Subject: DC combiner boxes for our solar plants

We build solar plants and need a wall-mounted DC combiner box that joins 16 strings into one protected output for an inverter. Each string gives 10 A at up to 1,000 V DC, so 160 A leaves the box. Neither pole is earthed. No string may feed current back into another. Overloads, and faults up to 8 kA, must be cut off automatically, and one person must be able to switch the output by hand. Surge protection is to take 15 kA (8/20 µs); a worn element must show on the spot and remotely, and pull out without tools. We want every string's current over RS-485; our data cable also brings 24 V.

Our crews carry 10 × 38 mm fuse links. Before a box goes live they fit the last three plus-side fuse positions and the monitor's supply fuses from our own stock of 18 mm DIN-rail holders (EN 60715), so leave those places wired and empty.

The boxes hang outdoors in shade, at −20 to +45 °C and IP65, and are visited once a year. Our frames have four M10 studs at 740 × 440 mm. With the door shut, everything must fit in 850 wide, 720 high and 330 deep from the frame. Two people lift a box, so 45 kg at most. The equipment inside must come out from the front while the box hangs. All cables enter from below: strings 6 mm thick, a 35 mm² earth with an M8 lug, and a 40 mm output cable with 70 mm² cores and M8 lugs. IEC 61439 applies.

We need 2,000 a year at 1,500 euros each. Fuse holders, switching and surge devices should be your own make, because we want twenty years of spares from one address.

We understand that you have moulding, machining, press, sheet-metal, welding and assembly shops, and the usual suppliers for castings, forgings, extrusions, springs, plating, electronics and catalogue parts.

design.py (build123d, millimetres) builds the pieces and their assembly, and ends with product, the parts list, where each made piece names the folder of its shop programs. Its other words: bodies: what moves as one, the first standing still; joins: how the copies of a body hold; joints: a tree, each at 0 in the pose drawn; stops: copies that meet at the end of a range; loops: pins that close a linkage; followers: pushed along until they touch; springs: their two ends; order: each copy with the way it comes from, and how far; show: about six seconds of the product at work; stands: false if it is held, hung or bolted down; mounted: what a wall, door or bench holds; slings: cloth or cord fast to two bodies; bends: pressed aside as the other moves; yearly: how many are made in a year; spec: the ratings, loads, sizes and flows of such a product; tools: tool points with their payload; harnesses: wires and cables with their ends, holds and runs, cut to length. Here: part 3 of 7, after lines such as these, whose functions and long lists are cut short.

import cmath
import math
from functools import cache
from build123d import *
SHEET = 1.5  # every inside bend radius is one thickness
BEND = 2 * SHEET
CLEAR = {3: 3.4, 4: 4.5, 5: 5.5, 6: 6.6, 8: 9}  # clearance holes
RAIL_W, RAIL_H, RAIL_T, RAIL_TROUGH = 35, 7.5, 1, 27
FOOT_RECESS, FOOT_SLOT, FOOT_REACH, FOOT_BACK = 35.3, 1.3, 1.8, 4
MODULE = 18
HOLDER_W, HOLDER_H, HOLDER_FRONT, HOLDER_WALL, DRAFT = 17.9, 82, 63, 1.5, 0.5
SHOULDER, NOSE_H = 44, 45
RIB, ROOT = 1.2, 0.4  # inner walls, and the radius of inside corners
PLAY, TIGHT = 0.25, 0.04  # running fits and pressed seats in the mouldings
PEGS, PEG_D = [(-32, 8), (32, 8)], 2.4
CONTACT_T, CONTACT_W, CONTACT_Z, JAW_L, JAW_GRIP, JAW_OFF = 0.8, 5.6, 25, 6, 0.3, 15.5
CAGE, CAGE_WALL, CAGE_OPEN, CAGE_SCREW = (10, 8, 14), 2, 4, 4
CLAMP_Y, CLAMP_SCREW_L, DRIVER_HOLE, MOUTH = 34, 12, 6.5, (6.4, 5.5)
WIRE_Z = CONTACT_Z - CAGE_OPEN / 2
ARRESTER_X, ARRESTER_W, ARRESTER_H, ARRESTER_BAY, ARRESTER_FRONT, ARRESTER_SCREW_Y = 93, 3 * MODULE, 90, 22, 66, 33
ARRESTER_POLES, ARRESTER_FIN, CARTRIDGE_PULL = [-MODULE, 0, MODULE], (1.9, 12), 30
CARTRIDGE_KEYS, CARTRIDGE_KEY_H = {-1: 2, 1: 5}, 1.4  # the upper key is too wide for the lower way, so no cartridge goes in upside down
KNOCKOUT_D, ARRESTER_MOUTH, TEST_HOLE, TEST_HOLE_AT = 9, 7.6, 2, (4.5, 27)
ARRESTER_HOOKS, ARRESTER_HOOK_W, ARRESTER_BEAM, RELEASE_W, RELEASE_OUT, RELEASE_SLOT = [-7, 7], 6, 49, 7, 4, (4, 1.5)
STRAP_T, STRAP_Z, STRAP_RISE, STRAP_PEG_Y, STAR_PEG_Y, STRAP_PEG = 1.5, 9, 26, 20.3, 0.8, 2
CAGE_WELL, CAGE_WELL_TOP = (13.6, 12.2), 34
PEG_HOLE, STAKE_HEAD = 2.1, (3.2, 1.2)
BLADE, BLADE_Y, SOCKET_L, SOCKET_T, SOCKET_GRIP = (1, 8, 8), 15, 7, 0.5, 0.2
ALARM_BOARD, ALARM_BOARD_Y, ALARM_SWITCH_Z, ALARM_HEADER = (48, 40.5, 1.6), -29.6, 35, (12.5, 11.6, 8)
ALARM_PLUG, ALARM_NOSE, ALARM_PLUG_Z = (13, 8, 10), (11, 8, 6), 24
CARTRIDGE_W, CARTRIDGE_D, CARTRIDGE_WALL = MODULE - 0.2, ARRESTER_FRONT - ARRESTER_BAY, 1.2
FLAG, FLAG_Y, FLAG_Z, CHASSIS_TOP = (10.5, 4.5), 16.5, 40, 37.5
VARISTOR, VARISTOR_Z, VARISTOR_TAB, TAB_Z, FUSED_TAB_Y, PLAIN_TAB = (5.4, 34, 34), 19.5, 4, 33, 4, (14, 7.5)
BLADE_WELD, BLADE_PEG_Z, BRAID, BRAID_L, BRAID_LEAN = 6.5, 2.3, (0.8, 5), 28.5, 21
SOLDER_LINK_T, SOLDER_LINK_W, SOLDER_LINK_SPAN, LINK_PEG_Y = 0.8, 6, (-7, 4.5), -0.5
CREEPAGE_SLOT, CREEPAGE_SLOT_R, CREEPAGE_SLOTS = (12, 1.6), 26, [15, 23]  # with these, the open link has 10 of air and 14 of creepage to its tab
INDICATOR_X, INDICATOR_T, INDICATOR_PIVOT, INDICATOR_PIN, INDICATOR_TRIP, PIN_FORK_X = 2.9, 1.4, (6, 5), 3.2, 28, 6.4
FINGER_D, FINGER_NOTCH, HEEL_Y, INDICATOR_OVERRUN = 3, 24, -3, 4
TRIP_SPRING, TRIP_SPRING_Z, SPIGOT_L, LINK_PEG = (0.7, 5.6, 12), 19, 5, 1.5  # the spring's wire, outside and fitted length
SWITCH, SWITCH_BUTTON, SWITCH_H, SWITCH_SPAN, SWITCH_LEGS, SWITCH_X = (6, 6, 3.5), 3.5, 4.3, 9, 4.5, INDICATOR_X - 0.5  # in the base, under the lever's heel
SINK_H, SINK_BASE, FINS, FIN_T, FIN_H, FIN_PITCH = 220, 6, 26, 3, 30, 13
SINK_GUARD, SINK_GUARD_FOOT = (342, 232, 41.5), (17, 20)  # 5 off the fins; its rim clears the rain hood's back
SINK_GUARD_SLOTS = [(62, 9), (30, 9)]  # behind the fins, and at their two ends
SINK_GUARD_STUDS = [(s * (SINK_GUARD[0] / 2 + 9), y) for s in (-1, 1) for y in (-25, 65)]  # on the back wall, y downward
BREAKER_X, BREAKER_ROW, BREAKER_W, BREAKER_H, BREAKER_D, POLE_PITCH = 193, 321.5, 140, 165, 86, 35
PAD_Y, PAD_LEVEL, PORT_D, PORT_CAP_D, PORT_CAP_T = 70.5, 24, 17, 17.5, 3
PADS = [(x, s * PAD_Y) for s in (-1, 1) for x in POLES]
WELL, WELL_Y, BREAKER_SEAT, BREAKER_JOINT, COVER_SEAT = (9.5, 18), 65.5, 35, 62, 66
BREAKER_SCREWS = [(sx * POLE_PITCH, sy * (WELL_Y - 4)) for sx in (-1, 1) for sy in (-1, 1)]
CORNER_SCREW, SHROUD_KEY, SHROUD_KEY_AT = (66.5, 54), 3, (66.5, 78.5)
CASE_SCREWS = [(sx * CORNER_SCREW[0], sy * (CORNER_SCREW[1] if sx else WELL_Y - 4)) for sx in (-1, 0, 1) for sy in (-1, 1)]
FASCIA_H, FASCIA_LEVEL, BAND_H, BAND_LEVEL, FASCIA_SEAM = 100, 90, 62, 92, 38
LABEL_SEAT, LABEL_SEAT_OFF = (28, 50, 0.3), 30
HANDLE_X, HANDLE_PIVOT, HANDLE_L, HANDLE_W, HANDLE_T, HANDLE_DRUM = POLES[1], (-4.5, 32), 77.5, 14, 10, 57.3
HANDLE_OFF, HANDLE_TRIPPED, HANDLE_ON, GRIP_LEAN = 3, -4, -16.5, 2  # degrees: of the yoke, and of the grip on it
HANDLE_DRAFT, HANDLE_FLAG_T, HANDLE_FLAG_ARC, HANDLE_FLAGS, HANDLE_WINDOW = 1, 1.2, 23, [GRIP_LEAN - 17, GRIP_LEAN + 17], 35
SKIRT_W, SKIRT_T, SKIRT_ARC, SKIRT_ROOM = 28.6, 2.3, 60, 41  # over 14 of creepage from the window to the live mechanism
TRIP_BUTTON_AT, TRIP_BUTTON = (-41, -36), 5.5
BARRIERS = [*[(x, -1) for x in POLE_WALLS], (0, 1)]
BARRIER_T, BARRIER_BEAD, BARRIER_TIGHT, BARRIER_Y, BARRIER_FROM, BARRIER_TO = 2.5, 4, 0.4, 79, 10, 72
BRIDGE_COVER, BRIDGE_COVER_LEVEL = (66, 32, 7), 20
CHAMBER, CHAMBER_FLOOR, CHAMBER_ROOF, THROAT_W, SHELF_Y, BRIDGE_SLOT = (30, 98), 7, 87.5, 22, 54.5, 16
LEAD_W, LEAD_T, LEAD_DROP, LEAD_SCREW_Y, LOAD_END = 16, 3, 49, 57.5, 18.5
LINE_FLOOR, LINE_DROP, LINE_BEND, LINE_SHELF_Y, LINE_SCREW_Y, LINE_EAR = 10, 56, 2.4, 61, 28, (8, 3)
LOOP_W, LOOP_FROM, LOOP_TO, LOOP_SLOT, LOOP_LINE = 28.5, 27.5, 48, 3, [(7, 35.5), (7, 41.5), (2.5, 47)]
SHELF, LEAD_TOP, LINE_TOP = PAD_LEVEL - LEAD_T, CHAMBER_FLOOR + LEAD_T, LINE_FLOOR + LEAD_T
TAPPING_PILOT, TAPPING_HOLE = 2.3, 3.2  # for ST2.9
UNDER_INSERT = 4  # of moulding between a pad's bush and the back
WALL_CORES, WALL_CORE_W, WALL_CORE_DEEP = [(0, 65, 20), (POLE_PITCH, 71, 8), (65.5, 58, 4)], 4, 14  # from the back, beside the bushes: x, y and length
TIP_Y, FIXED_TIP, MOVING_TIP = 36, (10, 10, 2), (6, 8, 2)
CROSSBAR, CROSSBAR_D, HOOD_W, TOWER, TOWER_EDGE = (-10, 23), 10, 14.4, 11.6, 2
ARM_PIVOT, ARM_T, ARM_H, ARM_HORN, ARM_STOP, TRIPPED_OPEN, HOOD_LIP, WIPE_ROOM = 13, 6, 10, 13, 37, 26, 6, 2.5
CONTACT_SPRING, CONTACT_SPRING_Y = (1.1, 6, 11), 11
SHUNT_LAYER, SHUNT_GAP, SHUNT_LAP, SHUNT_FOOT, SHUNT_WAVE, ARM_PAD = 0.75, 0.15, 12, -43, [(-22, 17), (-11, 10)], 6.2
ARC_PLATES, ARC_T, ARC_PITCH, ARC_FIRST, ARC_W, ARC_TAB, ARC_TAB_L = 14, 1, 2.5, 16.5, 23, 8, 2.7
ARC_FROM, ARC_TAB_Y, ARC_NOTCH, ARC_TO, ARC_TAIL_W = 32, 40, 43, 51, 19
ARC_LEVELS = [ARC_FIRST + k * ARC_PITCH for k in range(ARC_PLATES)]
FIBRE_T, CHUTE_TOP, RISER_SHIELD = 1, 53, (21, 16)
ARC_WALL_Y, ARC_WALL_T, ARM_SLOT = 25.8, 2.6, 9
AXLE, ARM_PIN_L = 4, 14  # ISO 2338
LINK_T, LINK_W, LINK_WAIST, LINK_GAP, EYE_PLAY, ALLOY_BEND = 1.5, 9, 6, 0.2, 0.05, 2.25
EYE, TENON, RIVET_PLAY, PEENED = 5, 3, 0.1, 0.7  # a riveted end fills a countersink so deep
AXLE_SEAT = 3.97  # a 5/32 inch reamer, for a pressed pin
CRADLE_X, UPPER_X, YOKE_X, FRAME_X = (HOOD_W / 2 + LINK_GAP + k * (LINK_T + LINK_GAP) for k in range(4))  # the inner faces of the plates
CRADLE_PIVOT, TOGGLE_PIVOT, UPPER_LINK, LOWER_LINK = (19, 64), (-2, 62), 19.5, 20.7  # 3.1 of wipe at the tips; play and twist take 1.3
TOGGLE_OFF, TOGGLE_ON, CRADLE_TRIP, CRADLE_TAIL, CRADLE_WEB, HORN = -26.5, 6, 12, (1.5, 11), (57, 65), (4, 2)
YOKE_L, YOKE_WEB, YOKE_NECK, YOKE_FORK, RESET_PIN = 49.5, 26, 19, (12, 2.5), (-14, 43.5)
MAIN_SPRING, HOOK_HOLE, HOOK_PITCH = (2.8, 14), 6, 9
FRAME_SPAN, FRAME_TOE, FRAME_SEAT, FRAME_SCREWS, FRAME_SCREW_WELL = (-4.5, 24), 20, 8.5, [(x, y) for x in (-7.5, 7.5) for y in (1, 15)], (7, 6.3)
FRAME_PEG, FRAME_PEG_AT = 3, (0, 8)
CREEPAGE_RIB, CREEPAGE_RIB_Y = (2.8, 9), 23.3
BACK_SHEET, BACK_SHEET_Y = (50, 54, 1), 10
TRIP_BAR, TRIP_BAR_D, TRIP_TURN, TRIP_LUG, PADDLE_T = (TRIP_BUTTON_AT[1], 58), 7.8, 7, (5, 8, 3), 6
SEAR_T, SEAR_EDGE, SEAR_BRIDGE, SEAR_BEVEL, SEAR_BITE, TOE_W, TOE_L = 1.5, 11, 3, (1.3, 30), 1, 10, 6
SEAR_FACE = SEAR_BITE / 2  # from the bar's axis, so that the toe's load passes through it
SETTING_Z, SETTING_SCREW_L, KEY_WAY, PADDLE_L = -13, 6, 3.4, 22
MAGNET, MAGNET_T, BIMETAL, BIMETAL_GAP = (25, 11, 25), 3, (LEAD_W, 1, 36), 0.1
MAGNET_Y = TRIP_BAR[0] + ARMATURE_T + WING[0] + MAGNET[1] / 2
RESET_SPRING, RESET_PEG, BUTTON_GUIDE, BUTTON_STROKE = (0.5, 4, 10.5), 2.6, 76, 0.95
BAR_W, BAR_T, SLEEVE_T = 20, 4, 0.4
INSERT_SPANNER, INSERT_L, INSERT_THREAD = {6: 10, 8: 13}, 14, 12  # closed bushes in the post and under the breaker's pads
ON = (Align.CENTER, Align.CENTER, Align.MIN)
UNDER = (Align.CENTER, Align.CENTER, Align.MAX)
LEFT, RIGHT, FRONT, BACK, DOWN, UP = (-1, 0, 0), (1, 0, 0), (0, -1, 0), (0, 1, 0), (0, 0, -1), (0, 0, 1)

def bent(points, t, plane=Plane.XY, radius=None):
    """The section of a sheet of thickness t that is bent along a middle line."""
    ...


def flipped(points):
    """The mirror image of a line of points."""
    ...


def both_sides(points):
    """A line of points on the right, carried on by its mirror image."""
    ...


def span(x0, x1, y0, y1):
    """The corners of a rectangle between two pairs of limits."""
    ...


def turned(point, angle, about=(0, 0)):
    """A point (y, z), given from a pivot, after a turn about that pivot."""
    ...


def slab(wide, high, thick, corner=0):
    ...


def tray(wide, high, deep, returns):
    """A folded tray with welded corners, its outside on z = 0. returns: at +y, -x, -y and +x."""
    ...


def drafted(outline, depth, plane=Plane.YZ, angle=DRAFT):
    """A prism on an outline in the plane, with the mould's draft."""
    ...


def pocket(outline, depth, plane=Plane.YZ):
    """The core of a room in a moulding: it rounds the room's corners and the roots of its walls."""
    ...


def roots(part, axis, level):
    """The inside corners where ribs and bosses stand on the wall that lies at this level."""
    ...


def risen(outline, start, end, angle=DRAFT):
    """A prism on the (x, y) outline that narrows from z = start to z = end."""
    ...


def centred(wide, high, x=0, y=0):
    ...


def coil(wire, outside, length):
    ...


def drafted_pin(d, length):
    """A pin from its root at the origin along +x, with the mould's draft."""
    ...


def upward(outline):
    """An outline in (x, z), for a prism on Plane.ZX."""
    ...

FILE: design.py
def make_sink_guard():
    """A slotted tray over the fins, drawn from its outside. Its feet stand on the back wall, and its slots lie over the gaps between the fins."""
    (wide, high, deep), (out, broad), (back, end) = SINK_GUARD, SINK_GUARD_FOOT, SINK_GUARD_SLOTS
    side, sole = (wide - SHEET) / 2, deep + BEND - SHEET / 2
    foot = [(side, deep - BEND), (side, sole), (wide / 2 + out, sole)]
    with BuildPart() as guard:
        add(tray(wide, high, deep, [0] * 4))
        for y in (SINK_GUARD_STUDS[0][1], SINK_GUARD_STUDS[1][1]):
            for line in (foot, flipped(foot)):
                extrude(bent(line, SHEET, Plane.XZ.offset(y)), broad / 2, both=True)
        with Locations(*[(x, -y, deep + BEND) for x, y in SINK_GUARD_STUDS]):
            Hole(5 / 2 + 1)  # clears the studs' flanges
        with BuildSketch():
            with GridLocations(FIN_PITCH, back[0] + 10, FINS - 1, 3):
                SlotOverall(*back, rotation=90)
        extrude(amount=SHEET, mode=Mode.SUBTRACT)
        with BuildSketch(Plane.XZ):
            with Locations((0, deep / 2)), GridLocations(FIN_PITCH, 0, FINS - 1, 1):
                SlotOverall(*end, rotation=90)
        extrude(amount=high, both=True, mode=Mode.SUBTRACT)
    return guard.part


# ================================================================ surge arrester
def staked_peg(grip, staked):
    """A peg through a sheet of thickness grip, as moulded or with the head that heat forms from it."""
    head, high = STAKE_HEAD
    with BuildPart() as peg:
        Cylinder(STRAP_PEG / 2, grip + (high if staked else high * (head / STRAP_PEG) ** 2), align=ON)
        if staked:
            with Locations((0, 0, grip)):
                Cylinder(head / 2, high, align=ON)
    return peg.part


def release_way():
    """The room between the floor and the tail that pulls its catch back."""
    reach = ARRESTER_H / 2 + RELEASE_OUT
    return drafted(upward(span(-RELEASE_W / 2 - 1, RELEASE_W / 2 + 1, RIB - FOOT_BACK, 0.3)), reach + RAIL_W / 2 - FOOT_RECESS - HOLDER_WALL, Plane.ZX.offset(-reach))


def cage_well():
    """The cage slides in it and can't turn. The strap lies on its inner wall, which takes the driver's push; the wire comes through the outer one."""
    (wide, long, _), top = CAGE, CAGE_WELL_TOP
    with BuildPart() as well:
        add(risen(centred(*CAGE_WELL), HOLDER_WALL, top))
        add(risen(centred(wide + 2 * PLAY, long + 2 * PLAY), top, HOLDER_WALL), mode=Mode.SUBTRACT)
        for way, slot, sill in ((-1, CONTACT_W + 2 * PLAY, CONTACT_Z), (1, MOUTH[0], WIRE_Z - MOUTH[1] / 2)):
            add(risen(centred(slot, long, y=way * long / 2), top, sill), mode=Mode.SUBTRACT)
        chamfer(well.edges().filter_by_position(Axis.Z, CONTACT_Z - 0.01, CONTACT_Z + 0.01).sort_by(Axis.Y)[0], 0.75)  # clears the strap's bend
    return well.part


def make_arrester_floor(staked=True):
    """The DIN foot, with a sprung beam for its catch; ribs and the cages' wells carry the live metal clear of the rail."""
    wall, lip, end, half = HOLDER_WALL, RAIL_W / 2, ARRESTER_H / 2, ARRESTER_W / 2
    face = lip - FOOT_RECESS
    with BuildPart() as floor:
        Box(ARRESTER_W, ARRESTER_H, wall, align=ON)
        for near, far in ((lip, end), (face, -end)):
            inset = math.copysign(wall, far)
            add(risen(span(-half, half, near, far), 0, -FOOT_BACK))
            add(pocket(span(wall - half, half - wall, near + inset, far - inset), FOOT_BACK, Plane.XY.offset(-FOOT_BACK)), mode=Mode.SUBTRACT)
        with BuildSketch(Plane.XY.offset(-FOOT_BACK)):  # a screwdriver pulls this tail
            Polygon(*span(-RELEASE_W / 2, RELEASE_W / 2, -end - RELEASE_OUT, face - wall / 2), align=None)
            with Locations((0, -end - RELEASE_SLOT[1])):
                Rectangle(*RELEASE_SLOT, mode=Mode.SUBTRACT)
        extrude(amount=wall)
        add(release_way(), mode=Mode.SUBTRACT)
        for outline in floor_windows():
            add(risen(outline, wall, 0, angle=0.1), mode=Mode.SUBTRACT)
        for x in ARRESTER_HOOKS:
            with BuildSketch(Plane.YZ.offset(x)):
                Polygon(*span(lip - FOOT_REACH, lip + 1, -FOOT_BACK, -FOOT_SLOT), align=None)
                Polygon((face - 1, -FOOT_BACK), (face, -FOOT_BACK), (face + FOOT_REACH, -2), (face + FOOT_REACH, -FOOT_SLOT), (face - 1, -FOOT_SLOT), align=None)
            extrude(amount=ARRESTER_HOOK_W / 2, both=True)
        for x in ARRESTER_POLES:
            for y in (STAR_PEG_Y - BLADE_Y, BLADE_Y, STRAP_PEG_Y + 3):
                add(risen(centred(CONTACT_W, RIB + 0.2, x, y), wall, STRAP_Z))
        with Locations(*[(x, ARRESTER_SCREW_Y) for x in ARRESTER_POLES]):
            add(cage_well())
        with Locations(*[(x, STRAP_PEG_Y, STRAP_Z) for x in ARRESTER_POLES], *[(s * MODULE / 2, STAR_PEG_Y - BLADE_Y, STRAP_Z) for s in (-1, 1)]):
            add(staked_peg(STRAP_T, staked))
            Cone(PEG_D / 2 + 0.1, PEG_D / 2, STRAP_Z - wall, align=UNDER)
        with BuildSketch(Plane.XY.offset(wall)):
            with Locations((0, ALARM_BOARD_Y - ALARM_BOARD[2] / 2)):  # the board stands in this
                Rectangle(ALARM_BOARD[0] + 2.6, ALARM_BOARD[2] + 2.8)
        extrude(amount=3)
        fillet(roots(floor.part, Axis.Z, wall), ROOT)
        with Locations((0, ALARM_BOARD_Y + (PLAY - ALARM_BOARD[2]) / 2, wall)):
            Box(ALARM_BOARD[0] + PLAY, ALARM_BOARD[2] + PLAY, 3, align=ON, mode=Mode.SUBTRACT)
        with Locations(*[(0, s * (end - wall - 0.7), wall) for s in (-1, 1)]):  # tongues locate the housing
            Box(MODULE - RIB - 1, RIB, 3, align=ON)
    return floor.part


def floor_windows():
    """They free the catch's beam, and let the mould form the hooks."""
    lip = RAIL_W / 2
    beam = span(-ARRESTER_BEAM / 2, ARRESTER_BEAM / 2, -lip - 3, FOOT_REACH - lip)
    return [beam, *[span(x - ARRESTER_HOOK_W / 2 - 0.3, x + ARRESTER_HOOK_W / 2 + 0.3, lip - FOOT_REACH - 0.3, lip) for x in ARRESTER_HOOKS]]


def arrester_outside():
    wall, end, bay = HOLDER_WALL, ARRESTER_H / 2, NOSE_H / 2 + 0.4
    with BuildPart() as housing:
        add(risen(centred(ARRESTER_W, ARRESTER_H), wall, SHOULDER))
        fillet(housing.edges().group_by(Axis.Z)[-1], 0.8)
        add(risen(centred(2 * ARRESTER_W, 2 * bay), SHOULDER, ARRESTER_BAY), mode=Mode.SUBTRACT)
        with GridLocations(MODULE, 0, 2, 1):  # fins between the poles
            add(risen(span(-ARRESTER_FIN[0] / 2, ARRESTER_FIN[0] / 2, end - 1, end + ARRESTER_FIN[1]), wall, SHOULDER - 2))
        fillet(housing.edges().filter_by(lambda e: e.is_interior and e.length > ARRESTER_FIN[1]), ROOT)
        with GridLocations(MODULE, 0, 3, 1):  # ways for the cartridge's keys, and for its finger once it has tripped
            for way, wide in CARTRIDGE_KEYS.items():
                add(risen(centred(wide + 1.4, 2 * CARTRIDGE_KEY_H + 2, y=way * bay), SHOULDER, ARRESTER_BAY, angle=1), mode=Mode.SUBTRACT)
            add(risen(span(0, INDICATOR_X + INDICATOR_T, -bay - 3.6, 0), SHOULDER, ALARM_SWITCH_Z - 4), mode=Mode.SUBTRACT)
        with Locations((*TEST_HOLE_AT, SHOULDER)), GridLocations(MODULE, 0, 3, 1):  # blind, beside each screw
            Hole(TEST_HOLE / 2, depth=wall / 2)
        with Locations((-MODULE, -ARRESTER_SCREW_Y, SHOULDER)):  # knock-out for a lower terminal
            Torus(KNOCKOUT_D / 2, 0.3, mode=Mode.SUBTRACT)
    return housing.part


def make_arrester_housing():
    """A room for each pole, one for the star bar, and one that keeps the alarm board from the live metal."""
    wall, bay, rim = HOLDER_WALL, NOSE_H / 2 + 0.1 + HOLDER_WALL, Plane.XY.offset(HOLDER_WALL)
    half, end, stop = ARRESTER_W / 2 - wall, ARRESTER_H / 2 - wall, ARRESTER_SCREW_Y + CAGE[1] / 2 + PLAY
    poles = [(max(x - (MODULE - RIB) / 2, -half), min(x + (MODULE - RIB) / 2, half)) for x in ARRESTER_POLES]
    high = [span(-half, half, -end, -bay), *[span(*pole, bay, end) for pole in poles]]
    low = [span(-half, half, RIB - bay, -RIB / 2), *[span(*pole, RIB / 2, bay + 3) for pole in poles]]
    with BuildPart() as housing:
        add(arrester_outside())
        for rooms, top in ((high, SHOULDER), (low, ARRESTER_BAY)):
            for outline in rooms:
                add(pocket(outline, top - 2 * wall, rim), mode=Mode.SUBTRACT)
        with GridLocations(MODULE, 0, 3, 1):
            add(risen(span(-CONTACT_W / 2, CONTACT_W / 2, stop, stop + wall), SHOULDER - wall, WIRE_Z + MOUTH[1] / 2))  # shuts the cage's well above the wire
            with Locations((0, ARRESTER_SCREW_Y, SHOULDER)):
                Hole(DRIVER_HOLE / 2 + 0.4, depth=2)
            with Locations((0, end, WIRE_Z)):
                Box(ARRESTER_MOUTH, 4, ARRESTER_MOUTH, mode=Mode.SUBTRACT)
            with Locations(*[(0, s * BLADE_Y, ARRESTER_BAY) for s in (-1, 1)]):
                Box(BLADE[0] + 2 * PLAY, BLADE[1] + 2 * PLAY, 4, mode=Mode.SUBTRACT)
        for y in (ALARM_BOARD_Y + PLAY, ALARM_BOARD_Y - ALARM_BOARD[2] - RIB):  # the board's upper edge lies between these
            add(risen(span(-half + 1, half - 1, y, y + RIB), SHOULDER - wall, wall + ALARM_BOARD[1] - 1.5))
        with Locations((MODULE, -end, ALARM_PLUG_Z)):
            Box(ALARM_NOSE[0] + 1, 4, ALARM_NOSE[2] + 1, mode=Mode.SUBTRACT)
    return housing.part


def make_line_strap():
    """From a pole's upper socket into its cage."""
    low, high = STRAP_Z + STRAP_T / 2, CONTACT_Z + STRAP_T / 2
    line = [(BLADE_Y - SOCKET_L / 2, low), (STRAP_RISE, low), (STRAP_RISE, high), (ARRESTER_SCREW_Y + CAGE[1] / 2, high)]
    with BuildPart() as strap:
        extrude(bent(line, STRAP_T, Plane.YZ), CONTACT_W / 2, both=True)
        with Locations((0, STRAP_PEG_Y)):
            Hole(PEG_HOLE / 2)
    return strap.part


def make_star_bar():
    """Joins the three lower sockets: the middle of the Y."""
    with BuildPart() as bar:
        add(slab(2 * MODULE + CONTACT_W, SOCKET_L, STRAP_T, corner=1))
        with Locations((0, STAR_PEG_Y)), GridLocations(MODULE, 0, 2, 1):
            Hole(PEG_HOLE / 2)
    return bar.part


def make_blade_socket():
    """Two jaws, drawn SOCKET_GRIP into the blade that they press on."""
    grip = (BLADE[0] + SOCKET_T) / 2 - SOCKET_GRIP - 0.1
    with BuildPart() as socket:
        extrude(bent(both_sides([(grip + 0.9, 9.5), (grip, 7.3), (3, SOCKET_T / 2)]), SOCKET_T, Plane.XZ, radius=2.5 * SOCKET_T), SOCKET_L / 2, both=True)
    return socket.part


def make_alarm_board():
    return slab(*ALARM_BOARD, corner=1)


def make_alarm_switch():
    with BuildPart() as switch:
        Box(*SWITCH, align=ON)
        Cylinder(SWITCH_BUTTON / 2, SWITCH_H, align=ON)
        with GridLocations(SWITCH_LEGS, 0, 2, 1):
            Box(0.7, SWITCH_SPAN, 0.3, align=ON)
    return switch.part


def make_alarm_header():
    with BuildPart() as header:
        Box(*ALARM_HEADER)
        with Locations((0, (ALARM_NOSE[1] - ARRESTER_H + ALARM_HEADER[1]) / 2 - ALARM_BOARD_Y + ALARM_BOARD[2])):
            Box(*ALARM_NOSE, mode=Mode.SUBTRACT)
    return header.part


def make_alarm_plug():
    with BuildPart() as plug:
        Box(*ALARM_PLUG)
        with Locations((0, (ALARM_PLUG[1] + ALARM_NOSE[1]) / 2)):
            Box(ALARM_NOSE[0] + TIGHT, *ALARM_NOSE[1:])
        with Locations((0, 0, ALARM_PLUG[2] / 2)):
            with GridLocations(3.81, 0, 3, 1):
                Hole(1.3, depth=2)
    return plug.part


def cartridge_outside():
    with BuildPart() as case:
        add(risen(centred(CARTRIDGE_W, NOSE_H), 0, CARTRIDGE_D))
        fillet(case.edges().group_by(Axis.Z)[-1], 1)
        for way, wide in CARTRIDGE_KEYS.items():
            add(risen(centred(wide, 2 * CARTRIDGE_KEY_H, y=way * NOSE_H / 2), 0, SHOULDER - ARRESTER_BAY))
        fillet(case.edges().filter_by(lambda e: e.is_interior), ROOT)
    return case.part


def make_cartridge_case():
    """Two ribs inside it hold the free end of the lever's pivot."""
    wall, (y, z), pin = CARTRIDGE_WALL, INDICATOR_PIVOT, INDICATOR_PIN / 2 - 0.05
    with BuildPart() as case:
        add(cartridge_outside())
        add(pocket(centred(CARTRIDGE_W - 2 * wall, NOSE_H - 2 * wall), CARTRIDGE_D - wall, Plane.XY), mode=Mode.SUBTRACT)
        for s in (-1, 1):
            add(risen(span(PIN_FORK_X, CARTRIDGE_W / 2 - wall, y + s * pin, y + s * (pin + wall / 2)), z - 2.5, CARTRIDGE_D - wall, angle=-DRAFT))
        with Locations((0, FLAG_Y, CARTRIDGE_D)):
            Box(*FLAG, 3 * wall, mode=Mode.SUBTRACT)
        add(risen(centred(4, 4, INDICATOR_X + 0.5, -NOSE_H / 2), 0, FINGER_NOTCH), mode=Mode.SUBTRACT)  # the finger comes out here
    return case.part


def make_cartridge_chassis(staked=True):
    """A wall with the varistor behind it and the disconnector before it. Its red ledge shows once the flag has gone.

    Glass-filled PBT stays stiff to 200 C, well past the heat at which the link's solder lets go.
    """
    wall, front = CARTRIDGE_WALL, -BLADE[0] / 2
    half, end, top = CARTRIDGE_W / 2 - wall, NOSE_H / 2 - wall, CHASSIS_TOP
    face, back = Plane.YZ.offset(front), Plane.ZY.offset(-front)
    foot, ledge = span(-end, end, 0, wall), span(FLAG_Y - 3, FLAG_Y + 3, top - wall, top)
    lip = (TRIP_SPRING[1] + PLAY) / 2
    seat = both_sides([(lip, 0), (lip, -2), (lip + wall, -2), (lip + wall, wall)])
    with BuildPart() as chassis:
        for outline, depth in ((span(0.5 - end, end - 0.5, 0, top), wall), (foot, half + front), (ledge, FLAG[0] / 2)):
            add(drafted([(z, y) for y, z in outline], depth, back))
        slot = (BLADE[1] + PLAY) / 2
        for reach in ((-end, -BLADE_Y - slot), (slot - BLADE_Y, BLADE_Y - slot), (BLADE_Y + slot, end)):
            add(drafted(span(*reach, 0, wall), half - front, face))
        add(drafted([(INDICATOR_PIVOT[0] + TRIP_SPRING[2] + y, TRIP_SPRING_Z - z) for z, y in seat], 6, face))  # the spring sits between two lips
        chamfer(chassis.edges().filter_by(lambda e: abs(e.center().X) > half - 0.01 and abs(e.center().Y) > end - ROOT), ROOT)
        fillet(roots(chassis.part, Axis.X, front - wall), ROOT)
        with Locations((front, *INDICATOR_PIVOT)):
            add(drafted_pin(INDICATOR_PIN, half - front - 0.15))
        with Locations(*[(front, s * BLADE_Y, BLADE_PEG_Z) for s in (-1, 1)]):
            add(staked_peg(BLADE[0], staked), rotation=(0, 90, 0))
        with BuildSketch(face):
            with Locations((FUSED_TAB_Y, TAB_Z), PLAIN_TAB):
                Rectangle(VARISTOR_TAB + 1, VARISTOR_TAB + 1)
            for angle in CREEPAGE_SLOTS:
                with Locations(turned((0, CREEPAGE_SLOT_R), angle, INDICATOR_PIVOT)):
                    SlotOverall(*CREEPAGE_SLOT, rotation=90 + angle)
        extrude(amount=-wall, mode=Mode.SUBTRACT)
    return chassis.part


def make_varistor():
    """A coated block whose two tabs pass through the chassis."""
    back = -BLADE[0] / 2 - CARTRIDGE_WALL
    with BuildPart() as varistor:
        with Locations((back - VARISTOR[0] / 2, 0, VARISTOR_Z)):
            Box(*VARISTOR)
        fillet(varistor.edges().filter_by(Axis.X), 4)
        for at, top in (((FUSED_TAB_Y, TAB_Z), BLADE[0] / 2 - SOLDER_LINK_T), (PLAIN_TAB, -BLADE[0] / 2)):
            with BuildSketch(Plane.YZ.offset(back)), Locations(at):
                Rectangle(VARISTOR_TAB, VARISTOR_TAB)
            extrude(amount=top - back)
    return varistor.part


def make_plug_blade():
    thick, wide, long = BLADE
    with BuildPart() as blade:
        with BuildSketch(Plane.YZ) as outline:
            Polygon(*span(-wide / 2, wide / 2, -long, BLADE_WELD + 2.5), align=None)
            fillet(outline.vertices(), 1.5)
            with Locations((0, BLADE_PEG_Z)):
                Circle(PEG_HOLE / 2, mode=Mode.SUBTRACT)
        extrude(amount=thick / 2, both=True)
    return blade.part


def make_cartridge_braid():
    """Bowed between its two brazed ends, so that the link can move."""
    with BuildPart() as braid:
        with BuildSketch(Plane.YZ):
            with BuildLine():
                bow = SagittaArc((0, 0), (0, BRAID_L), 2)
            SlotArc(bow, BRAID[1])
        extrude(amount=BRAID[0], dir=RIGHT)
    return braid.part


def make_solder_link():
    """Solder Bi58Sn42, which melts at 138 C, holds it on the varistor's tab against the spring."""
    with BuildPart() as link:
        with BuildSketch(Plane.YZ.offset(BLADE[0] / 2)) as outline:
            Polygon(*span(*SOLDER_LINK_SPAN, TAB_Z - SOLDER_LINK_W / 2, TAB_Z + SOLDER_LINK_W / 2), align=None)
            fillet(outline.vertices(), 1)
            with Locations((LINK_PEG_Y, TAB_Z)):
                Circle(LINK_PEG / 2, mode=Mode.SUBTRACT)
        extrude(amount=SOLDER_LINK_T, dir=LEFT)
    return link.part


def before_trip(y, z, angle):
    """Where a point of the lever that has turned so far lies while the solder holds."""
    return turned((y - INDICATOR_PIVOT[0], z - INDICATOR_PIVOT[1]), -angle, INDICATOR_PIVOT)


def make_indicator_lever():
    """Carries the link, the green flag, and a hood that wipes through the arc and shuts over the varistor's tab.

    Once it has tripped, its finger presses the alarm switch; its heel stops it 0.7 further on.
    """
    (y, z), wall, under, lip = INDICATOR_PIVOT, CARTRIDGE_WALL, FLAG_Z - CARTRIDGE_WALL, SOLDER_LINK_SPAN[1] + PLAY
    hood = [(lip, TAB_Z + 4), (lip, TAB_Z - 4), (FLAG_Y + 2, TAB_Z - 7.5), (FLAG_Y + 4, TAB_Z - 4), (FLAG_Y + 4, TAB_Z + 1), (FLAG_Y - 4, TAB_Z + 4)]
    room = [(lip + wall, TAB_Z + 3), (lip + wall, TAB_Z - 3), (FLAG_Y + 1.5, TAB_Z - 6), (FLAG_Y + 3, TAB_Z - 3.5), (FLAG_Y + 3, TAB_Z), (FLAG_Y - 4.5, TAB_Z + 3)]
    finger = before_trip(ALARM_BOARD_Y + SWITCH_H + FINGER_D / 2, ALARM_SWITCH_Z + 1 - ARRESTER_BAY, INDICATOR_TRIP)
    heel = before_trip(HEEL_Y, wall + FINGER_D / 2, INDICATOR_TRIP + INDICATOR_OVERRUN)
    plate = [(y + 2, z + 1), (y, TRIP_SPRING_Z - 4), (y, TRIP_SPRING_Z + 5), *hood[2:5], (FLAG_Y + 2, under + 0.5), (y, under + 0.5), (LINK_PEG_Y - 2, TAB_Z + 2.5),
             (finger[0], finger[1] + 1), (finger[0], finger[1] - 1), (LINK_PEG_Y - 1, TAB_Z - 7),
             (1, z + 5), (heel[0], heel[1] + 1), (heel[0], heel[1] - 1), (y, z - 2)]
    face, back = Plane.YZ.offset(INDICATOR_X), Plane.ZY.offset(-INDICATOR_X)
    flag, pad = span(FLAG_Y - 3, FLAG_Y + 3, under, FLAG_Z), centred(wall, TRIP_SPRING[1], y - wall / 2, TRIP_SPRING_Z)
    with BuildPart() as lever:
        for outline, ahead, behind in ((plate, INDICATOR_T / 2, INDICATOR_T / 2), (flag, FLAG[0] / 2 + 0.3 - INDICATOR_X, FLAG[0] / 2 + 0.3 + INDICATOR_X), (pad, 2.3, 2.3)):
            add(drafted(outline, ahead, face))
            add(drafted([p[::-1] for p in outline], behind, back))
        add(drafted([p[::-1] for p in hood], INDICATOR_X + 0.1, back))
        add(pocket(room, INDICATOR_X + 0.1 - INDICATOR_T / 2, Plane.YZ.offset(-0.1)), mode=Mode.SUBTRACT)
        with Locations((INDICATOR_X, *finger), (INDICATOR_X, *heel)), PolarLocations(0, 2):
            add(drafted_pin(FINGER_D, INDICATOR_T / 2))
        with Locations((INDICATOR_X, y, z)):  # hub
            add(drafted_pin(INDICATOR_PIN + 3, PIN_FORK_X - PLAY - INDICATOR_X))
            add(drafted_pin(INDICATOR_PIN + 3, INDICATOR_X + PLAY), rotation=(0, 0, 180))
            Cylinder((INDICATOR_PIN + PLAY) / 2, 10, rotation=(0, 90, 0), mode=Mode.SUBTRACT)
        with Locations((INDICATOR_X, LINK_PEG_Y, TAB_Z)):
            add(drafted_pin(LINK_PEG + 3 * TIGHT, INDICATOR_X + SOLDER_LINK_T - BLADE[0] / 2), rotation=(0, 0, 180))
            add(drafted_pin(PEG_D, INDICATOR_X - BLADE[0] / 2), rotation=(0, 0, 180))
        with Locations((INDICATOR_X, y - wall / 2, TRIP_SPRING_Z)):  # keeps the spring from buckling
            add(drafted_pin(PEG_D, SPIGOT_L), rotation=(0, 0, 90))
    return lever.part


def make_disconnect_spring():
    return coil(*TRIP_SPRING)


# ================================================================ breaker
def toggle(angle):
    """Where the knee stands with the upper links at this angle, and how far the crossbar has then lifted the contacts."""
    knee = turned((0, -UPPER_LINK), angle, TOGGLE_PIVOT)
    reach, bearing = cmath.polar(complex(*knee) - complex(*CROSSBAR))
    return knee, math.degrees(bearing - math.acos((reach ** 2 + ARM_PIVOT ** 2 - LOWER_LINK ** 2) / (2 * reach * ARM_PIVOT)))


KNEE, CONTACTS_OPEN = toggle(TOGGLE_OFF)

WIPE_TURN = math.floor(math.degrees(math.atan2(WIPE_ROOM, CONTACT_SPRING_Y + HOOD_LIP)))  # until the arm meets its hood
TOGGLE_THROW, HANDLE_THROW = TOGGLE_ON - TOGGLE_OFF, HANDLE_OFF - HANDLE_ON
TOE = (TRIP_BAR[0] + SEAR_FACE - SEAR_BITE, TRIP_BAR[1] + SEAR_EDGE)
FRAME_PINS = [CRADLE_PIVOT, turned((ARM_STOP, (ARM_H + AXLE) / 2), TRIPPED_OPEN, CROSSBAR),  # after a trip the second catches the arms, and the third the cradle's tail; the third is also the handle's stop
              turned((-CRADLE_TAIL[0] - AXLE / 2, -CRADLE_TAIL[1]), -CRADLE_TRIP, CRADLE_PIVOT)]
YOKE_HOLES = [(RESET_PIN, AXLE + RIVET_PLAY)]
FRAME_HOLES = [*[(at, AXLE_SEAT) for at in FRAME_PINS], (HANDLE_PIVOT, TENON)]
CRADLE_EYES = [(CRADLE_PIVOT, AXLE + EYE_PLAY), (TOGGLE_PIVOT, EYE)]
UPPER_HOLES, LOWER_EYES = [((0, 0), TENON), ((0, -UPPER_LINK), TENON)], [((0, 0), EYE), ((0, -LOWER_LINK), AXLE + EYE_PLAY)]
SPRING_ANCHOR = turned((0, YOKE_L + LINK_T + 0.5), HANDLE_OFF, HANDLE_PIVOT)
MAIN_SPRING_L = math.dist(KNEE, SPRING_ANCHOR) + EYE / 2 + MAIN_SPRING[0]  # over the hooks' middle lines
PAD_SEATS = [Pos(x, y, SHELF) * Rot(180, 0, 0) for x, y in PADS]


def pillar(wide, long, corner, start, end):
    """A rounded prism that narrows from z = start to z = end."""
    plane = Plane.XY.offset(start)
    with BuildPart() as part:
        with BuildSketch(plane):
            if 2 * corner < wide:
                RectangleRounded(wide, long, corner)
            elif long > wide:
                SlotOverall(long, wide, rotation=90)
            else:
                Circle(corner)
        extrude(amount=end - start, taper=DRAFT)
    return part.part


def bearing_slot(at, d):
    """Runs through the walls between the poles, from a shaft's seat up to the joint."""
    (y, z), r = at, (d + PLAY) / 2
    mouth = r + (BREAKER_JOINT - z) * math.tan(math.radians(2 * DRAFT))
    with BuildPart() as slot:
        with BuildSketch(Plane.YZ):
            with Locations(at):
                Circle(r)
            Polygon((y - r, z), (y + r, z), (y + mouth, BREAKER_JOINT), (y - mouth, BREAKER_JOINT), align=None)
        extrude(amount=POLE_PITCH + 4, both=True)
    return slot.part


def breaker_base_outside():
    with BuildPart() as base:
        add(pillar(BREAKER_W, BREAKER_H, 2, BREAKER_JOINT, 0))
        with Locations(*PADS):  # cored from the back
            add(pillar(THROAT_W, 18, 2, 0, SHELF - INSERT_L - UNDER_INSERT), mode=Mode.SUBTRACT)
        for x, y, long in WALL_CORES:
            with GridLocations(2 * x, 2 * y, 2 if x else 1, 2):
                add(pillar(WALL_CORE_W, long, WALL_CORE_W / 2, 0, WALL_CORE_DEEP), mode=Mode.SUBTRACT)
        with Locations(*[Pos(HANDLE_X + x, y) * Rot(180, 0, 0) for x, y in FRAME_SCREWS]):
            CounterBoreHole(CLEAR[3] / 2, FRAME_SCREW_WELL[0] / 2, FRAME_SCREW_WELL[1], FRAME_SEAT)
        with Locations((HANDLE_X, BACK_SHEET_Y)):
            add(slab(BACK_SHEET[0] + 1, BACK_SHEET[1] + 1, BACK_SHEET[2], corner=3), mode=Mode.SUBTRACT)
    return base.part


def bridge_cover_outside():
    return pillar(*BRIDGE_COVER[:2], 2, 0, BRIDGE_COVER[2])


def make_bridge_cover():
    """Shrouds a pole bridge at the breaker's upper end, and leaves the arc's vents free."""
    wide, high, deep = BRIDGE_COVER
    with BuildPart() as cover:
        add(bridge_cover_outside())
        add(pillar(wide - 2 * RIB, high - 2 * RIB, 1, 0, deep - RIB), mode=Mode.SUBTRACT)
        fillet(cover.edges().group_by(Axis.Z)[-2], ROOT)
    return cover.part


def bridge_slot():
    with BuildPart() as slot:
        add(drafted(centred(POLE_PITCH - THROAT_W + 4, BAR_T + 1, y=PAD_LEVEL + BAR_T / 2), BRIDGE_SLOT, Plane.XZ.offset(-BREAKER_H / 2)))
    return slot.part


def make_breaker_base():
    """It is pressed round a bush under each pad, so a cable's pull and leverage go into the base and not into the pole's strap."""
    top, side = BREAKER_JOINT, CHAMBER[0] / 2 + 1
    flare = 2 * (top - BARRIER_FROM) * math.tan(math.radians(DRAFT))
    seat = (TRIP_BUTTON_AT[0], TRIP_BAR[0] - TRIP_LUG[1], TRIP_BAR[1] - TRIP_LUG[2] / 2 - RESET_SPRING[2])
    with BuildPart() as base:
        add(breaker_base_outside())
        with GridLocations(POLE_PITCH, 0, 4, 1):
            add(pillar(*CHAMBER, 1.5, top, CHAMBER_FLOOR), mode=Mode.SUBTRACT)
            add(risen(span(-side, side, CREEPAGE_RIB_Y, CHAMBER[1] / 2), CHAMBER_FLOOR, LINE_FLOOR))
            for reach, floor in (((-SHELF_Y, 0), CHAMBER_FLOOR), ((0, LINE_SHELF_Y), LINE_FLOOR), ((-BREAKER_H, BREAKER_H), SHELF)):
                add(risen(span(-THROAT_W / 2, THROAT_W / 2, *reach), top, floor), mode=Mode.SUBTRACT)
            add(risen(centred(CHAMBER[0], CREEPAGE_RIB[0], y=CREEPAGE_RIB_Y), CHAMBER_FLOOR, CHAMBER_FLOOR + CREEPAGE_RIB[1]))  # lengthens the creepage across an open pole
            for s in (-1, 1):  # walls off the arc from the mechanism
                add(risen(span(s * ARM_SLOT / 2, s * side, ARC_WALL_Y - ARC_WALL_T / 2, ARC_WALL_Y + ARC_WALL_T / 2), CHAMBER_FLOOR, top))
            with Locations((0, MAGNET_Y, CHAMBER_FLOOR)):
                add(risen(centred(MAGNET[0] + 2 * PLAY, MAGNET[1] + 2 * PLAY), 0, -MAGNET_T - PLAY), mode=Mode.SUBTRACT)
            with Locations((0, -LEAD_SCREW_Y, SHELF), (0, LINE_SCREW_Y, LINE_FLOOR)):
                Cylinder(TAPPING_PILOT / 2, 7.5, align=UNDER, mode=Mode.SUBTRACT)
        add(risen(span(HANDLE_X - FRAME_X, HANDLE_X + FRAME_X, FRAME_SPAN[0], FRAME_TOE), CHAMBER_FLOOR, FRAME_SEAT))  # the frame's seat
        with Locations(*[(HANDLE_X + x, y) for x, y in FRAME_SCREWS]):
            Cylinder(CLEAR[3] / 2, FRAME_SEAT, align=ON, mode=Mode.SUBTRACT)
        with Locations(Pos(HANDLE_X, 0, FRAME_SEAT) * Pos(*FRAME_PEG_AT)):  # locates the frame, and so the sear's bite
            add(drafted_pin(FRAME_PEG - TIGHT, LINK_T + 0.5), rotation=(0, -90, 0))
        with Locations(*PAD_SEATS):
            add(insert_blank(8), mode=Mode.SUBTRACT)
        with GridLocations(2 * POLE_PITCH, 2 * WELL_Y, 2, 2):
            add(pillar(*WELL, WELL[0] / 2, top, BREAKER_SEAT), mode=Mode.SUBTRACT)
        with Locations(*BREAKER_SCREWS):
            add(pillar(5.2, 5.2, 2.6, BREAKER_SEAT, 0), mode=Mode.SUBTRACT)
        with Locations(*[(x, y, top) for x, y in CASE_SCREWS]):
            Hole(TAPPING_PILOT / 2, depth=10)
        with GridLocations(2 * POLE_PITCH, 0, 2, 1):
            add(bridge_slot(), mode=Mode.SUBTRACT)
        for x, way in BARRIERS:  # keyhole grooves
            with Locations((x, way * BARRIER_Y)):
                add(pillar(BARRIER_BEAD + flare, 0, (BARRIER_BEAD + flare) / 2, top, BARRIER_FROM), mode=Mode.SUBTRACT)
                add(risen(centred(BARRIER_T + flare, 6, y=3 * way), top, BARRIER_FROM), mode=Mode.SUBTRACT)
        for shaft in ((CROSSBAR, CROSSBAR_D), (TRIP_BAR, TRIP_BAR_D)):
            add(bearing_slot(*shaft), mode=Mode.SUBTRACT)
        add(risen(span(seat[0] - 2.8, seat[0] + 5, seat[1] - 2.8, seat[1] + 3.5), CHAMBER_FLOOR, seat[2]))  # carries the reset spring
        with Locations(seat):  # its peg is the trip bar's stop
            Cone(RESET_PEG / 2 + 0.1, RESET_PEG / 2, RESET_SPRING[2] - (TRIP_LUG[1] + RESET_PEG / 2) * math.tan(math.radians(TRIP_TURN)), align=ON)
    return base.part


def breaker_cover_outside():
    with BuildPart() as cover:
        add(pillar(BREAKER_W, BREAKER_H, 2, BREAKER_JOINT, BAND_LEVEL))
        with BuildSketch(Plane.YZ):
            steps = [(BREAKER_H, 0), (BREAKER_H, BREAKER_D), (FASCIA_H / 2 + 0.2, BREAKER_D), (FASCIA_H / 2, FASCIA_LEVEL), (BAND_H / 2, FASCIA_LEVEL), (BAND_H / 2 - 1.5, BAND_LEVEL)]
            Polygon(*both_sides(steps), align=None)
        extrude(amount=BREAKER_W, both=True, mode=Mode.INTERSECT)
        add(risen(centred(25, 50, HANDLE_X), BAND_LEVEL, BAND_LEVEL + 3, angle=30))  # collar round the handle
        with Locations((HANDLE_X, 0)), GridLocations(2 * LABEL_SEAT_OFF, 0, 2, 1):  # seats of the rating labels
            add(pillar(*LABEL_SEAT[:2], 1.5, BAND_LEVEL, BAND_LEVEL - LABEL_SEAT[2]), mode=Mode.SUBTRACT)
        with BuildSketch(Plane.XY.offset(FASCIA_LEVEL - 1)):  # seam of the fourth pole, and the crescent
            with Locations((FASCIA_SEAM, 0)):
                Rectangle(1, FASCIA_H + 2)
            with BuildLine():
                ThreePointArc((-63, -40), (HANDLE_X, -45), (28, -40))
                ThreePointArc((28, -39), (HANDLE_X, -42.5), (-63, -39))
                for x in (-63, 28):
                    Line((x, -40), (x, -39))
            make_face()
        extrude(amount=3, mode=Mode.SUBTRACT)
        with GridLocations(0, 2 * WELL_Y, 1, 2):  # wells of the cover's screws
            add(pillar(*WELL, WELL[0] / 2, BREAKER_D, COVER_SEAT), mode=Mode.SUBTRACT)
        with GridLocations(2 * CORNER_SCREW[0] + 7, 2 * CORNER_SCREW[1], 2, 2):
            add(pillar(7, 14, 3.5, BREAKER_D, COVER_SEAT), rotation=(0, 0, 90), mode=Mode.SUBTRACT)
        with Locations((0, 0, BREAKER_D)), GridLocations(3 * POLE_PITCH, 117, 2, 2):  # for terminal shrouds
            Hole(1.5, depth=3)
        with Locations((0, SHROUD_KEY_AT[1])), GridLocations(2 * SHROUD_KEY_AT[0], 0, 2, 1):
            add(pillar(SHROUD_KEY, SHROUD_KEY, 0.6, BREAKER_D, BREAKER_D - SHROUD_KEY / 2), mode=Mode.SUBTRACT)
    return cover.part


def make_breaker_cover():
    """Its tongues hold the crossbar down and shut each pole's ends; the upper ones have the arc's vents, the lower ones a slot for the setting screw's key."""
    joint, end = BREAKER_JOINT, CHAMBER[1] / 2
    with BuildPart() as cover:
        add(breaker_cover_outside())
        with GridLocations(POLE_PITCH, 0, 4, 1):
            add(pillar(CHAMBER[0], CHAMBER[1] - 4, 1.5, joint, CHAMBER_ROOF), mode=Mode.SUBTRACT)
            with GridLocations(0, 2 * PAD_Y, 1, 2):
                add(pillar(PORT_D + 0.4, 0, PORT_D / 2 + 0.2, joint, BREAKER_D - PORT_CAP_T), mode=Mode.SUBTRACT)
                Cylinder(PORT_D / 2, BREAKER_D, align=ON, mode=Mode.SUBTRACT)
            with Locations((0, -end - 7.5), (0, end + 3)):
                add(pillar(16, 5, 1.5, joint, BREAKER_D - 6), mode=Mode.SUBTRACT)
            add(risen(centred(THROAT_W - 0.6, 3.5, y=-end - 2.25), joint, PAD_LEVEL + 1))
            add(risen(centred(KEY_WAY + 0.6, 6, y=-end - 2.25), PAD_LEVEL, TRIP_BAR[1] + SETTING_Z + KEY_WAY / 2), mode=Mode.SUBTRACT)
            with GridLocations(7.5, 0, 3, 1):
                add(risen(centred(4.4, 3.5, y=LINE_DROP + 0.5), joint, PAD_LEVEL + 1))
        with GridLocations(POLE_PITCH, 0, 3, 1):
            add(risen(centred(POLE_PITCH - CHAMBER[0] - 0.4, CROSSBAR_D + 0.6, y=CROSSBAR[0]), joint, CROSSBAR[1] + (CROSSBAR_D + PLAY) / 2))
        with GridLocations(2 * POLE_PITCH, 2 * WELL_Y, 2, 2):
            add(pillar(*WELL, WELL[0] / 2, joint, BREAKER_D), mode=Mode.SUBTRACT)
        with GridLocations(POLE_PITCH, BREAKER_H, 3, 2):  # the barriers pass here
            add(pillar(6, 13, 3, joint, BREAKER_D), mode=Mode.SUBTRACT)
        with Locations(*[(x, y, joint) for x, y in CASE_SCREWS]):
            Cylinder(TAPPING_HOLE / 2, COVER_SEAT - joint, align=ON, mode=Mode.SUBTRACT)
        add(risen(centred(HANDLE_W + 1, HANDLE_WINDOW, HANDLE_X), CHAMBER_ROOF, BAND_LEVEL + 3), mode=Mode.SUBTRACT)
        add(risen(centred(SKIRT_W + 2 * PLAY, SKIRT_ROOM, HANDLE_X, HANDLE_PIVOT[0]), CHAMBER_ROOF, HANDLE_PIVOT[1] + HANDLE_DRUM + 2 * PLAY), mode=Mode.SUBTRACT)
        add(risen(centred(TRIP_BUTTON + 5, TRIP_BUTTON + 5, *TRIP_BUTTON_AT), CHAMBER_ROOF, BUTTON_GUIDE))
        add(risen(centred(TRIP_BUTTON + 2 * PLAY, TRIP_BUTTON + 2 * PLAY, *TRIP_BUTTON_AT), BUTTON_GUIDE, FASCIA_LEVEL), mode=Mode.SUBTRACT)
    return cover.part


def pole_lead(wide, floor, drop, end, bend=LEAD_T):
    """From a terminal's pad down to the floor at y = drop, and along it to y = end."""
    low, high = floor + LEAD_T / 2, PAD_LEVEL - LEAD_T / 2
    with BuildPart() as lead:
        extrude(bent([(end, low), (drop, low), (drop, high), (PAD_Y + BAR_W / 2, high)], LEAD_T, Plane.YZ, bend + LEAD_T / 2), wide / 2, both=True)
        with Locations((0, PAD_Y, PAD_LEVEL)):
            Hole(CLEAR[8] / 2)
    return lead.part


def make_fixed_contact():
    """A U slot turns the current back along the tongue, which drives the arc off the tip and is its runner under the plates."""
    ear, end = LINE_EAR[0] / 2, LINE_SCREW_Y - LINE_EAR[1]
    plan = [(ear, end), (ear, LOOP_FROM), (LOOP_W / 2, LOOP_FROM), (LOOP_W / 2, LOOP_TO), (BAR_W / 2, LOOP_TO), (BAR_W / 2, LOOP_TO + 2)]
    with BuildPart() as contact:
        add(pole_lead(BAR_W, LINE_FLOOR, LINE_DROP, LOOP_TO, LINE_BEND))
        with BuildSketch(Plane.XY.offset(LINE_FLOOR)) as loop:
            Polygon(*both_sides(plan), align=None)
            fillet(loop.vertices().filter_by(lambda v: v.Y < LOOP_TO + 1), 1)
        extrude(amount=LEAD_T)
        with BuildSketch(Plane.XY.offset(LINE_FLOOR)):
            add(bent(both_sides(LOOP_LINE), LOOP_SLOT, radius=LOOP_SLOT))
            with Locations(*both_sides(LOOP_LINE[:1])):
                Circle(LOOP_SLOT / 2)
            with Locations((0, LINE_SCREW_Y)):
                Circle(TAPPING_HOLE / 2)
        extrude(amount=LEAD_T, both=True, mode=Mode.SUBTRACT)
    return contact.part


def make_heater_strap():
    """28 of nickel silver between tail and braid: 0.17 milliohm, so 4.3 W at 160 A and 10.6 W at 250 A. The bimetal stands on its middle."""
    with BuildPart() as strap:
        add(pole_lead(LEAD_W, CHAMBER_FLOOR, LEAD_DROP, LOAD_END))
        with Locations((0, LEAD_SCREW_Y, PAD_LEVEL)):
            Hole(TAPPING_HOLE / 2)
    return strap.part


def make_fixed_tip():
    return slab(*FIXED_TIP, corner=1)


def make_moving_tip():
    return slab(*MOVING_TIP, corner=1)


def make_bimetal():
    """A 200 A release, 1.25 x the box's 160 A. It bends 0.015 a kelvin and trips at about 140 C.

    A key through its hole sets it to 250 A in air of 40 C, between 1.05 and 1.3 x 200 A, IEC 60947-2; in air of 70 C it still carries 200 A.
    """
    wide, thick, long = BIMETAL
    with BuildPart() as strip:
        with BuildSketch(Plane.XZ):
            with Locations((0, LEAD_TOP + LEAD_T + long / 2)):
                RectangleRounded(wide, long, 1)
            with Locations((0, TRIP_BAR[1] + SETTING_Z)):
                Circle(KEY_WAY / 2, mode=Mode.SUBTRACT)
        extrude(amount=thick, dir=BACK)
    return strip.part


def make_magnet_yoke():
    """At 2,500 to 3,000 A it draws the armature's wings in between its legs."""
    wide, long, high = MAGNET
    with BuildPart() as yoke:
        Box(long, wide, high, align=ON)
        with Locations((0, 0, MAGNET_T)):
            Box(long, wide - 2 * MAGNET_T, high, align=ON, mode=Mode.SUBTRACT)
    return yoke.part


def make_arc_plate():
    """Its side tabs end just short of the chamber's walls, so the cheeks can't come off. 8 of steel behind the notch hold the split arc."""
    half, gap, near, far = ARC_W / 2, ARM_SLOT / 2, ARC_TAB_Y - ARC_TAB / 2, ARC_TAB_Y + ARC_TAB / 2
    tail = [(ARC_TAIL_W / 2, ARC_TO), (ARC_TAIL_W / 2, LOOP_TO), (half, LOOP_TO)]
    tab = [(half, far), (half + ARC_TAB_L, far), (half + ARC_TAB_L, near), (half, near)]
    with BuildPart() as plate:
        with BuildSketch() as outline:
            Polygon(*both_sides([*tail, *tab, (half, ARC_FROM), (gap + 1, ARC_FROM), (gap, ARC_NOTCH - 1.5), (1, ARC_NOTCH)]), align=None)
            fillet(outline.vertices().filter_by(lambda v: abs(v.X) < half or not near <= v.Y <= far), 0.8)
        extrude(amount=ARC_T, dir=UP)
    return plate.part


def make_chute_cheek():
    """It stands on the fixed contact, and the cover's roof keeps it down against the arc's blast."""
    top, post, end = CHAMBER_ROOF - 2 * PLAY, LOOP_TO - 1.5, LOOP_TO + 0.2
    with BuildPart() as cheek:
        with BuildSketch(Plane.YZ):
            Polygon((LOOP_FROM, LINE_TOP), (end, LINE_TOP), (end, CHUTE_TOP), (post, BREAKER_JOINT - 1), (post, top), (ARC_TAB_Y, top),
                    (ARC_TAB_Y, BREAKER_JOINT), (LOOP_FROM, CHUTE_TOP), align=None)
            with Locations(*[(ARC_TAB_Y, z + ARC_T / 2) for z in ARC_LEVELS]):
                Rectangle(ARC_TAB - TIGHT, ARC_T, mode=Mode.SUBTRACT)
        extrude(amount=FIBRE_T / 2, both=True)
    return cheek.part


def make_riser_shield():
    """Keeps the arc off the fixed contact's riser; the gas leaves over it."""
    return slab(*RISER_SHIELD, FIBRE_T, corner=1)


def axle_notch(way):
    """Half of an axle's seat in each cheek of a hood: open upward in the cheek's outer half, downward in its inner half. The mould needs no slide."""
    with BuildPart() as notch:
        with BuildSketch(Plane.YZ.offset(ARM_T / 2)):
            with Locations((ARM_PIVOT, 0)):
                Circle((AXLE + LINK_GAP) / 2)
                Trapezoid(AXLE + LINK_GAP + 0.4, ARM_H, math.degrees(math.atan2(ARM_H, 0.2)), rotation=90 + 90 * way, align=(Align.CENTER, Align.MAX))
        extrude(amount=(HOOD_W - ARM_T) / 2)
        split(bisect_by=Plane.YZ.offset((HOOD_W + ARM_T) / 4).rotated((0, -2 * DRAFT, 0)), keep=Keep.TOP if way > 0 else Keep.BOTTOM)
        mirror(about=Plane.YZ)
    return notch.part


def crossbar_outside():
    tower, top = ARM_PIVOT + CONTACT_SPRING_Y, ARM_H / 2 + CONTACT_SPRING[2] + 2.5
    plan = span(-HOOD_W / 2, HOOD_W / 2, -2, tower + HOOD_LIP)
    with BuildPart() as bar:
        Cylinder(CROSSBAR_D / 2, 3 * POLE_PITCH + HOOD_W - 2, rotation=(0, 90, 0))
        with Locations((POLE_PITCH, 0)), GridLocations(POLE_PITCH - CHAMBER[0] + 4, 0, 2, 1):  # beads astride a wall
            Torus(CROSSBAR_D / 2 - 0.1, 1.4, rotation=(0, 90, 0))
        with GridLocations(POLE_PITCH, 0, 4, 1):
            add(risen(plan, 0, -ARM_H / 2 - 0.5))
            add(risen(plan, 0, ARM_H / 2 + 4.5))
            add(risen(centred(TOWER, TOWER, y=tower), 0, top))  # passes between the cradle's horns
            add(axle_notch(1), mode=Mode.SUBTRACT)
        chamfer(bar.edges().group_by(Axis.Z)[-1].group_by(Axis.Y)[0], TOWER_EDGE)  # clears the main spring's hook
    return bar.part


def make_crossbar():
    """Drawn as the contacts touch. Each hood holds an arm and its spring; when open, the arm's heel bears on the hood's roof."""
    half, tower, heel = ARM_T / 2 + 0.3, ARM_PIVOT + CONTACT_SPRING_Y, CROSSBAR_D / 2 + 0.5
    mouth = tower + HOOD_LIP + 1
    rooms = [(heel, mouth, ARM_H / 2), (heel + 3.5, mouth, ARM_H / 2 + WIPE_ROOM), (tower - 3.5, tower + 3.5, ARM_H / 2 + CONTACT_SPRING[2])]
    with BuildPart() as bar:
        add(crossbar_outside())
        with GridLocations(POLE_PITCH, 0, 4, 1):
            for start, end, roof in rooms:
                add(risen(span(-half, half, start, end), -ARM_H / 2 - 1, roof), mode=Mode.SUBTRACT)
            add(axle_notch(-1), mode=Mode.SUBTRACT)
    return bar.part


def make_contact_arm():
    """The arc climbs the horn, which stands level with the top plate when the pole is open."""
    tip, half = TIP_Y - CROSSBAR[0] - ARM_PIVOT, ARM_H / 2
    sole, heel, toe, horn = LINE_TOP + FIXED_TIP[2] + MOVING_TIP[2] - CROSSBAR[1], -6.5, MOVING_TIP[1] / 2, ARM_HORN - half
    with BuildPart() as arm:
        with BuildSketch(Plane.YZ) as side:
            Polygon((heel, half), (heel, -ARM_PAD), (8, -ARM_PAD), (tip - 9, 1.5 - half), (tip - toe, sole), (tip + toe, sole),
                    (tip + toe + 1, horn), (tip - 1, horn), (tip - 5, half), align=None)
            fillet(side.vertices().filter_by(lambda v: v.Y > sole and v.X > heel), 3)
            Circle(AXLE_SEAT / 2, mode=Mode.SUBTRACT)
        extrude(amount=ARM_T / 2, both=True)
    return arm.part
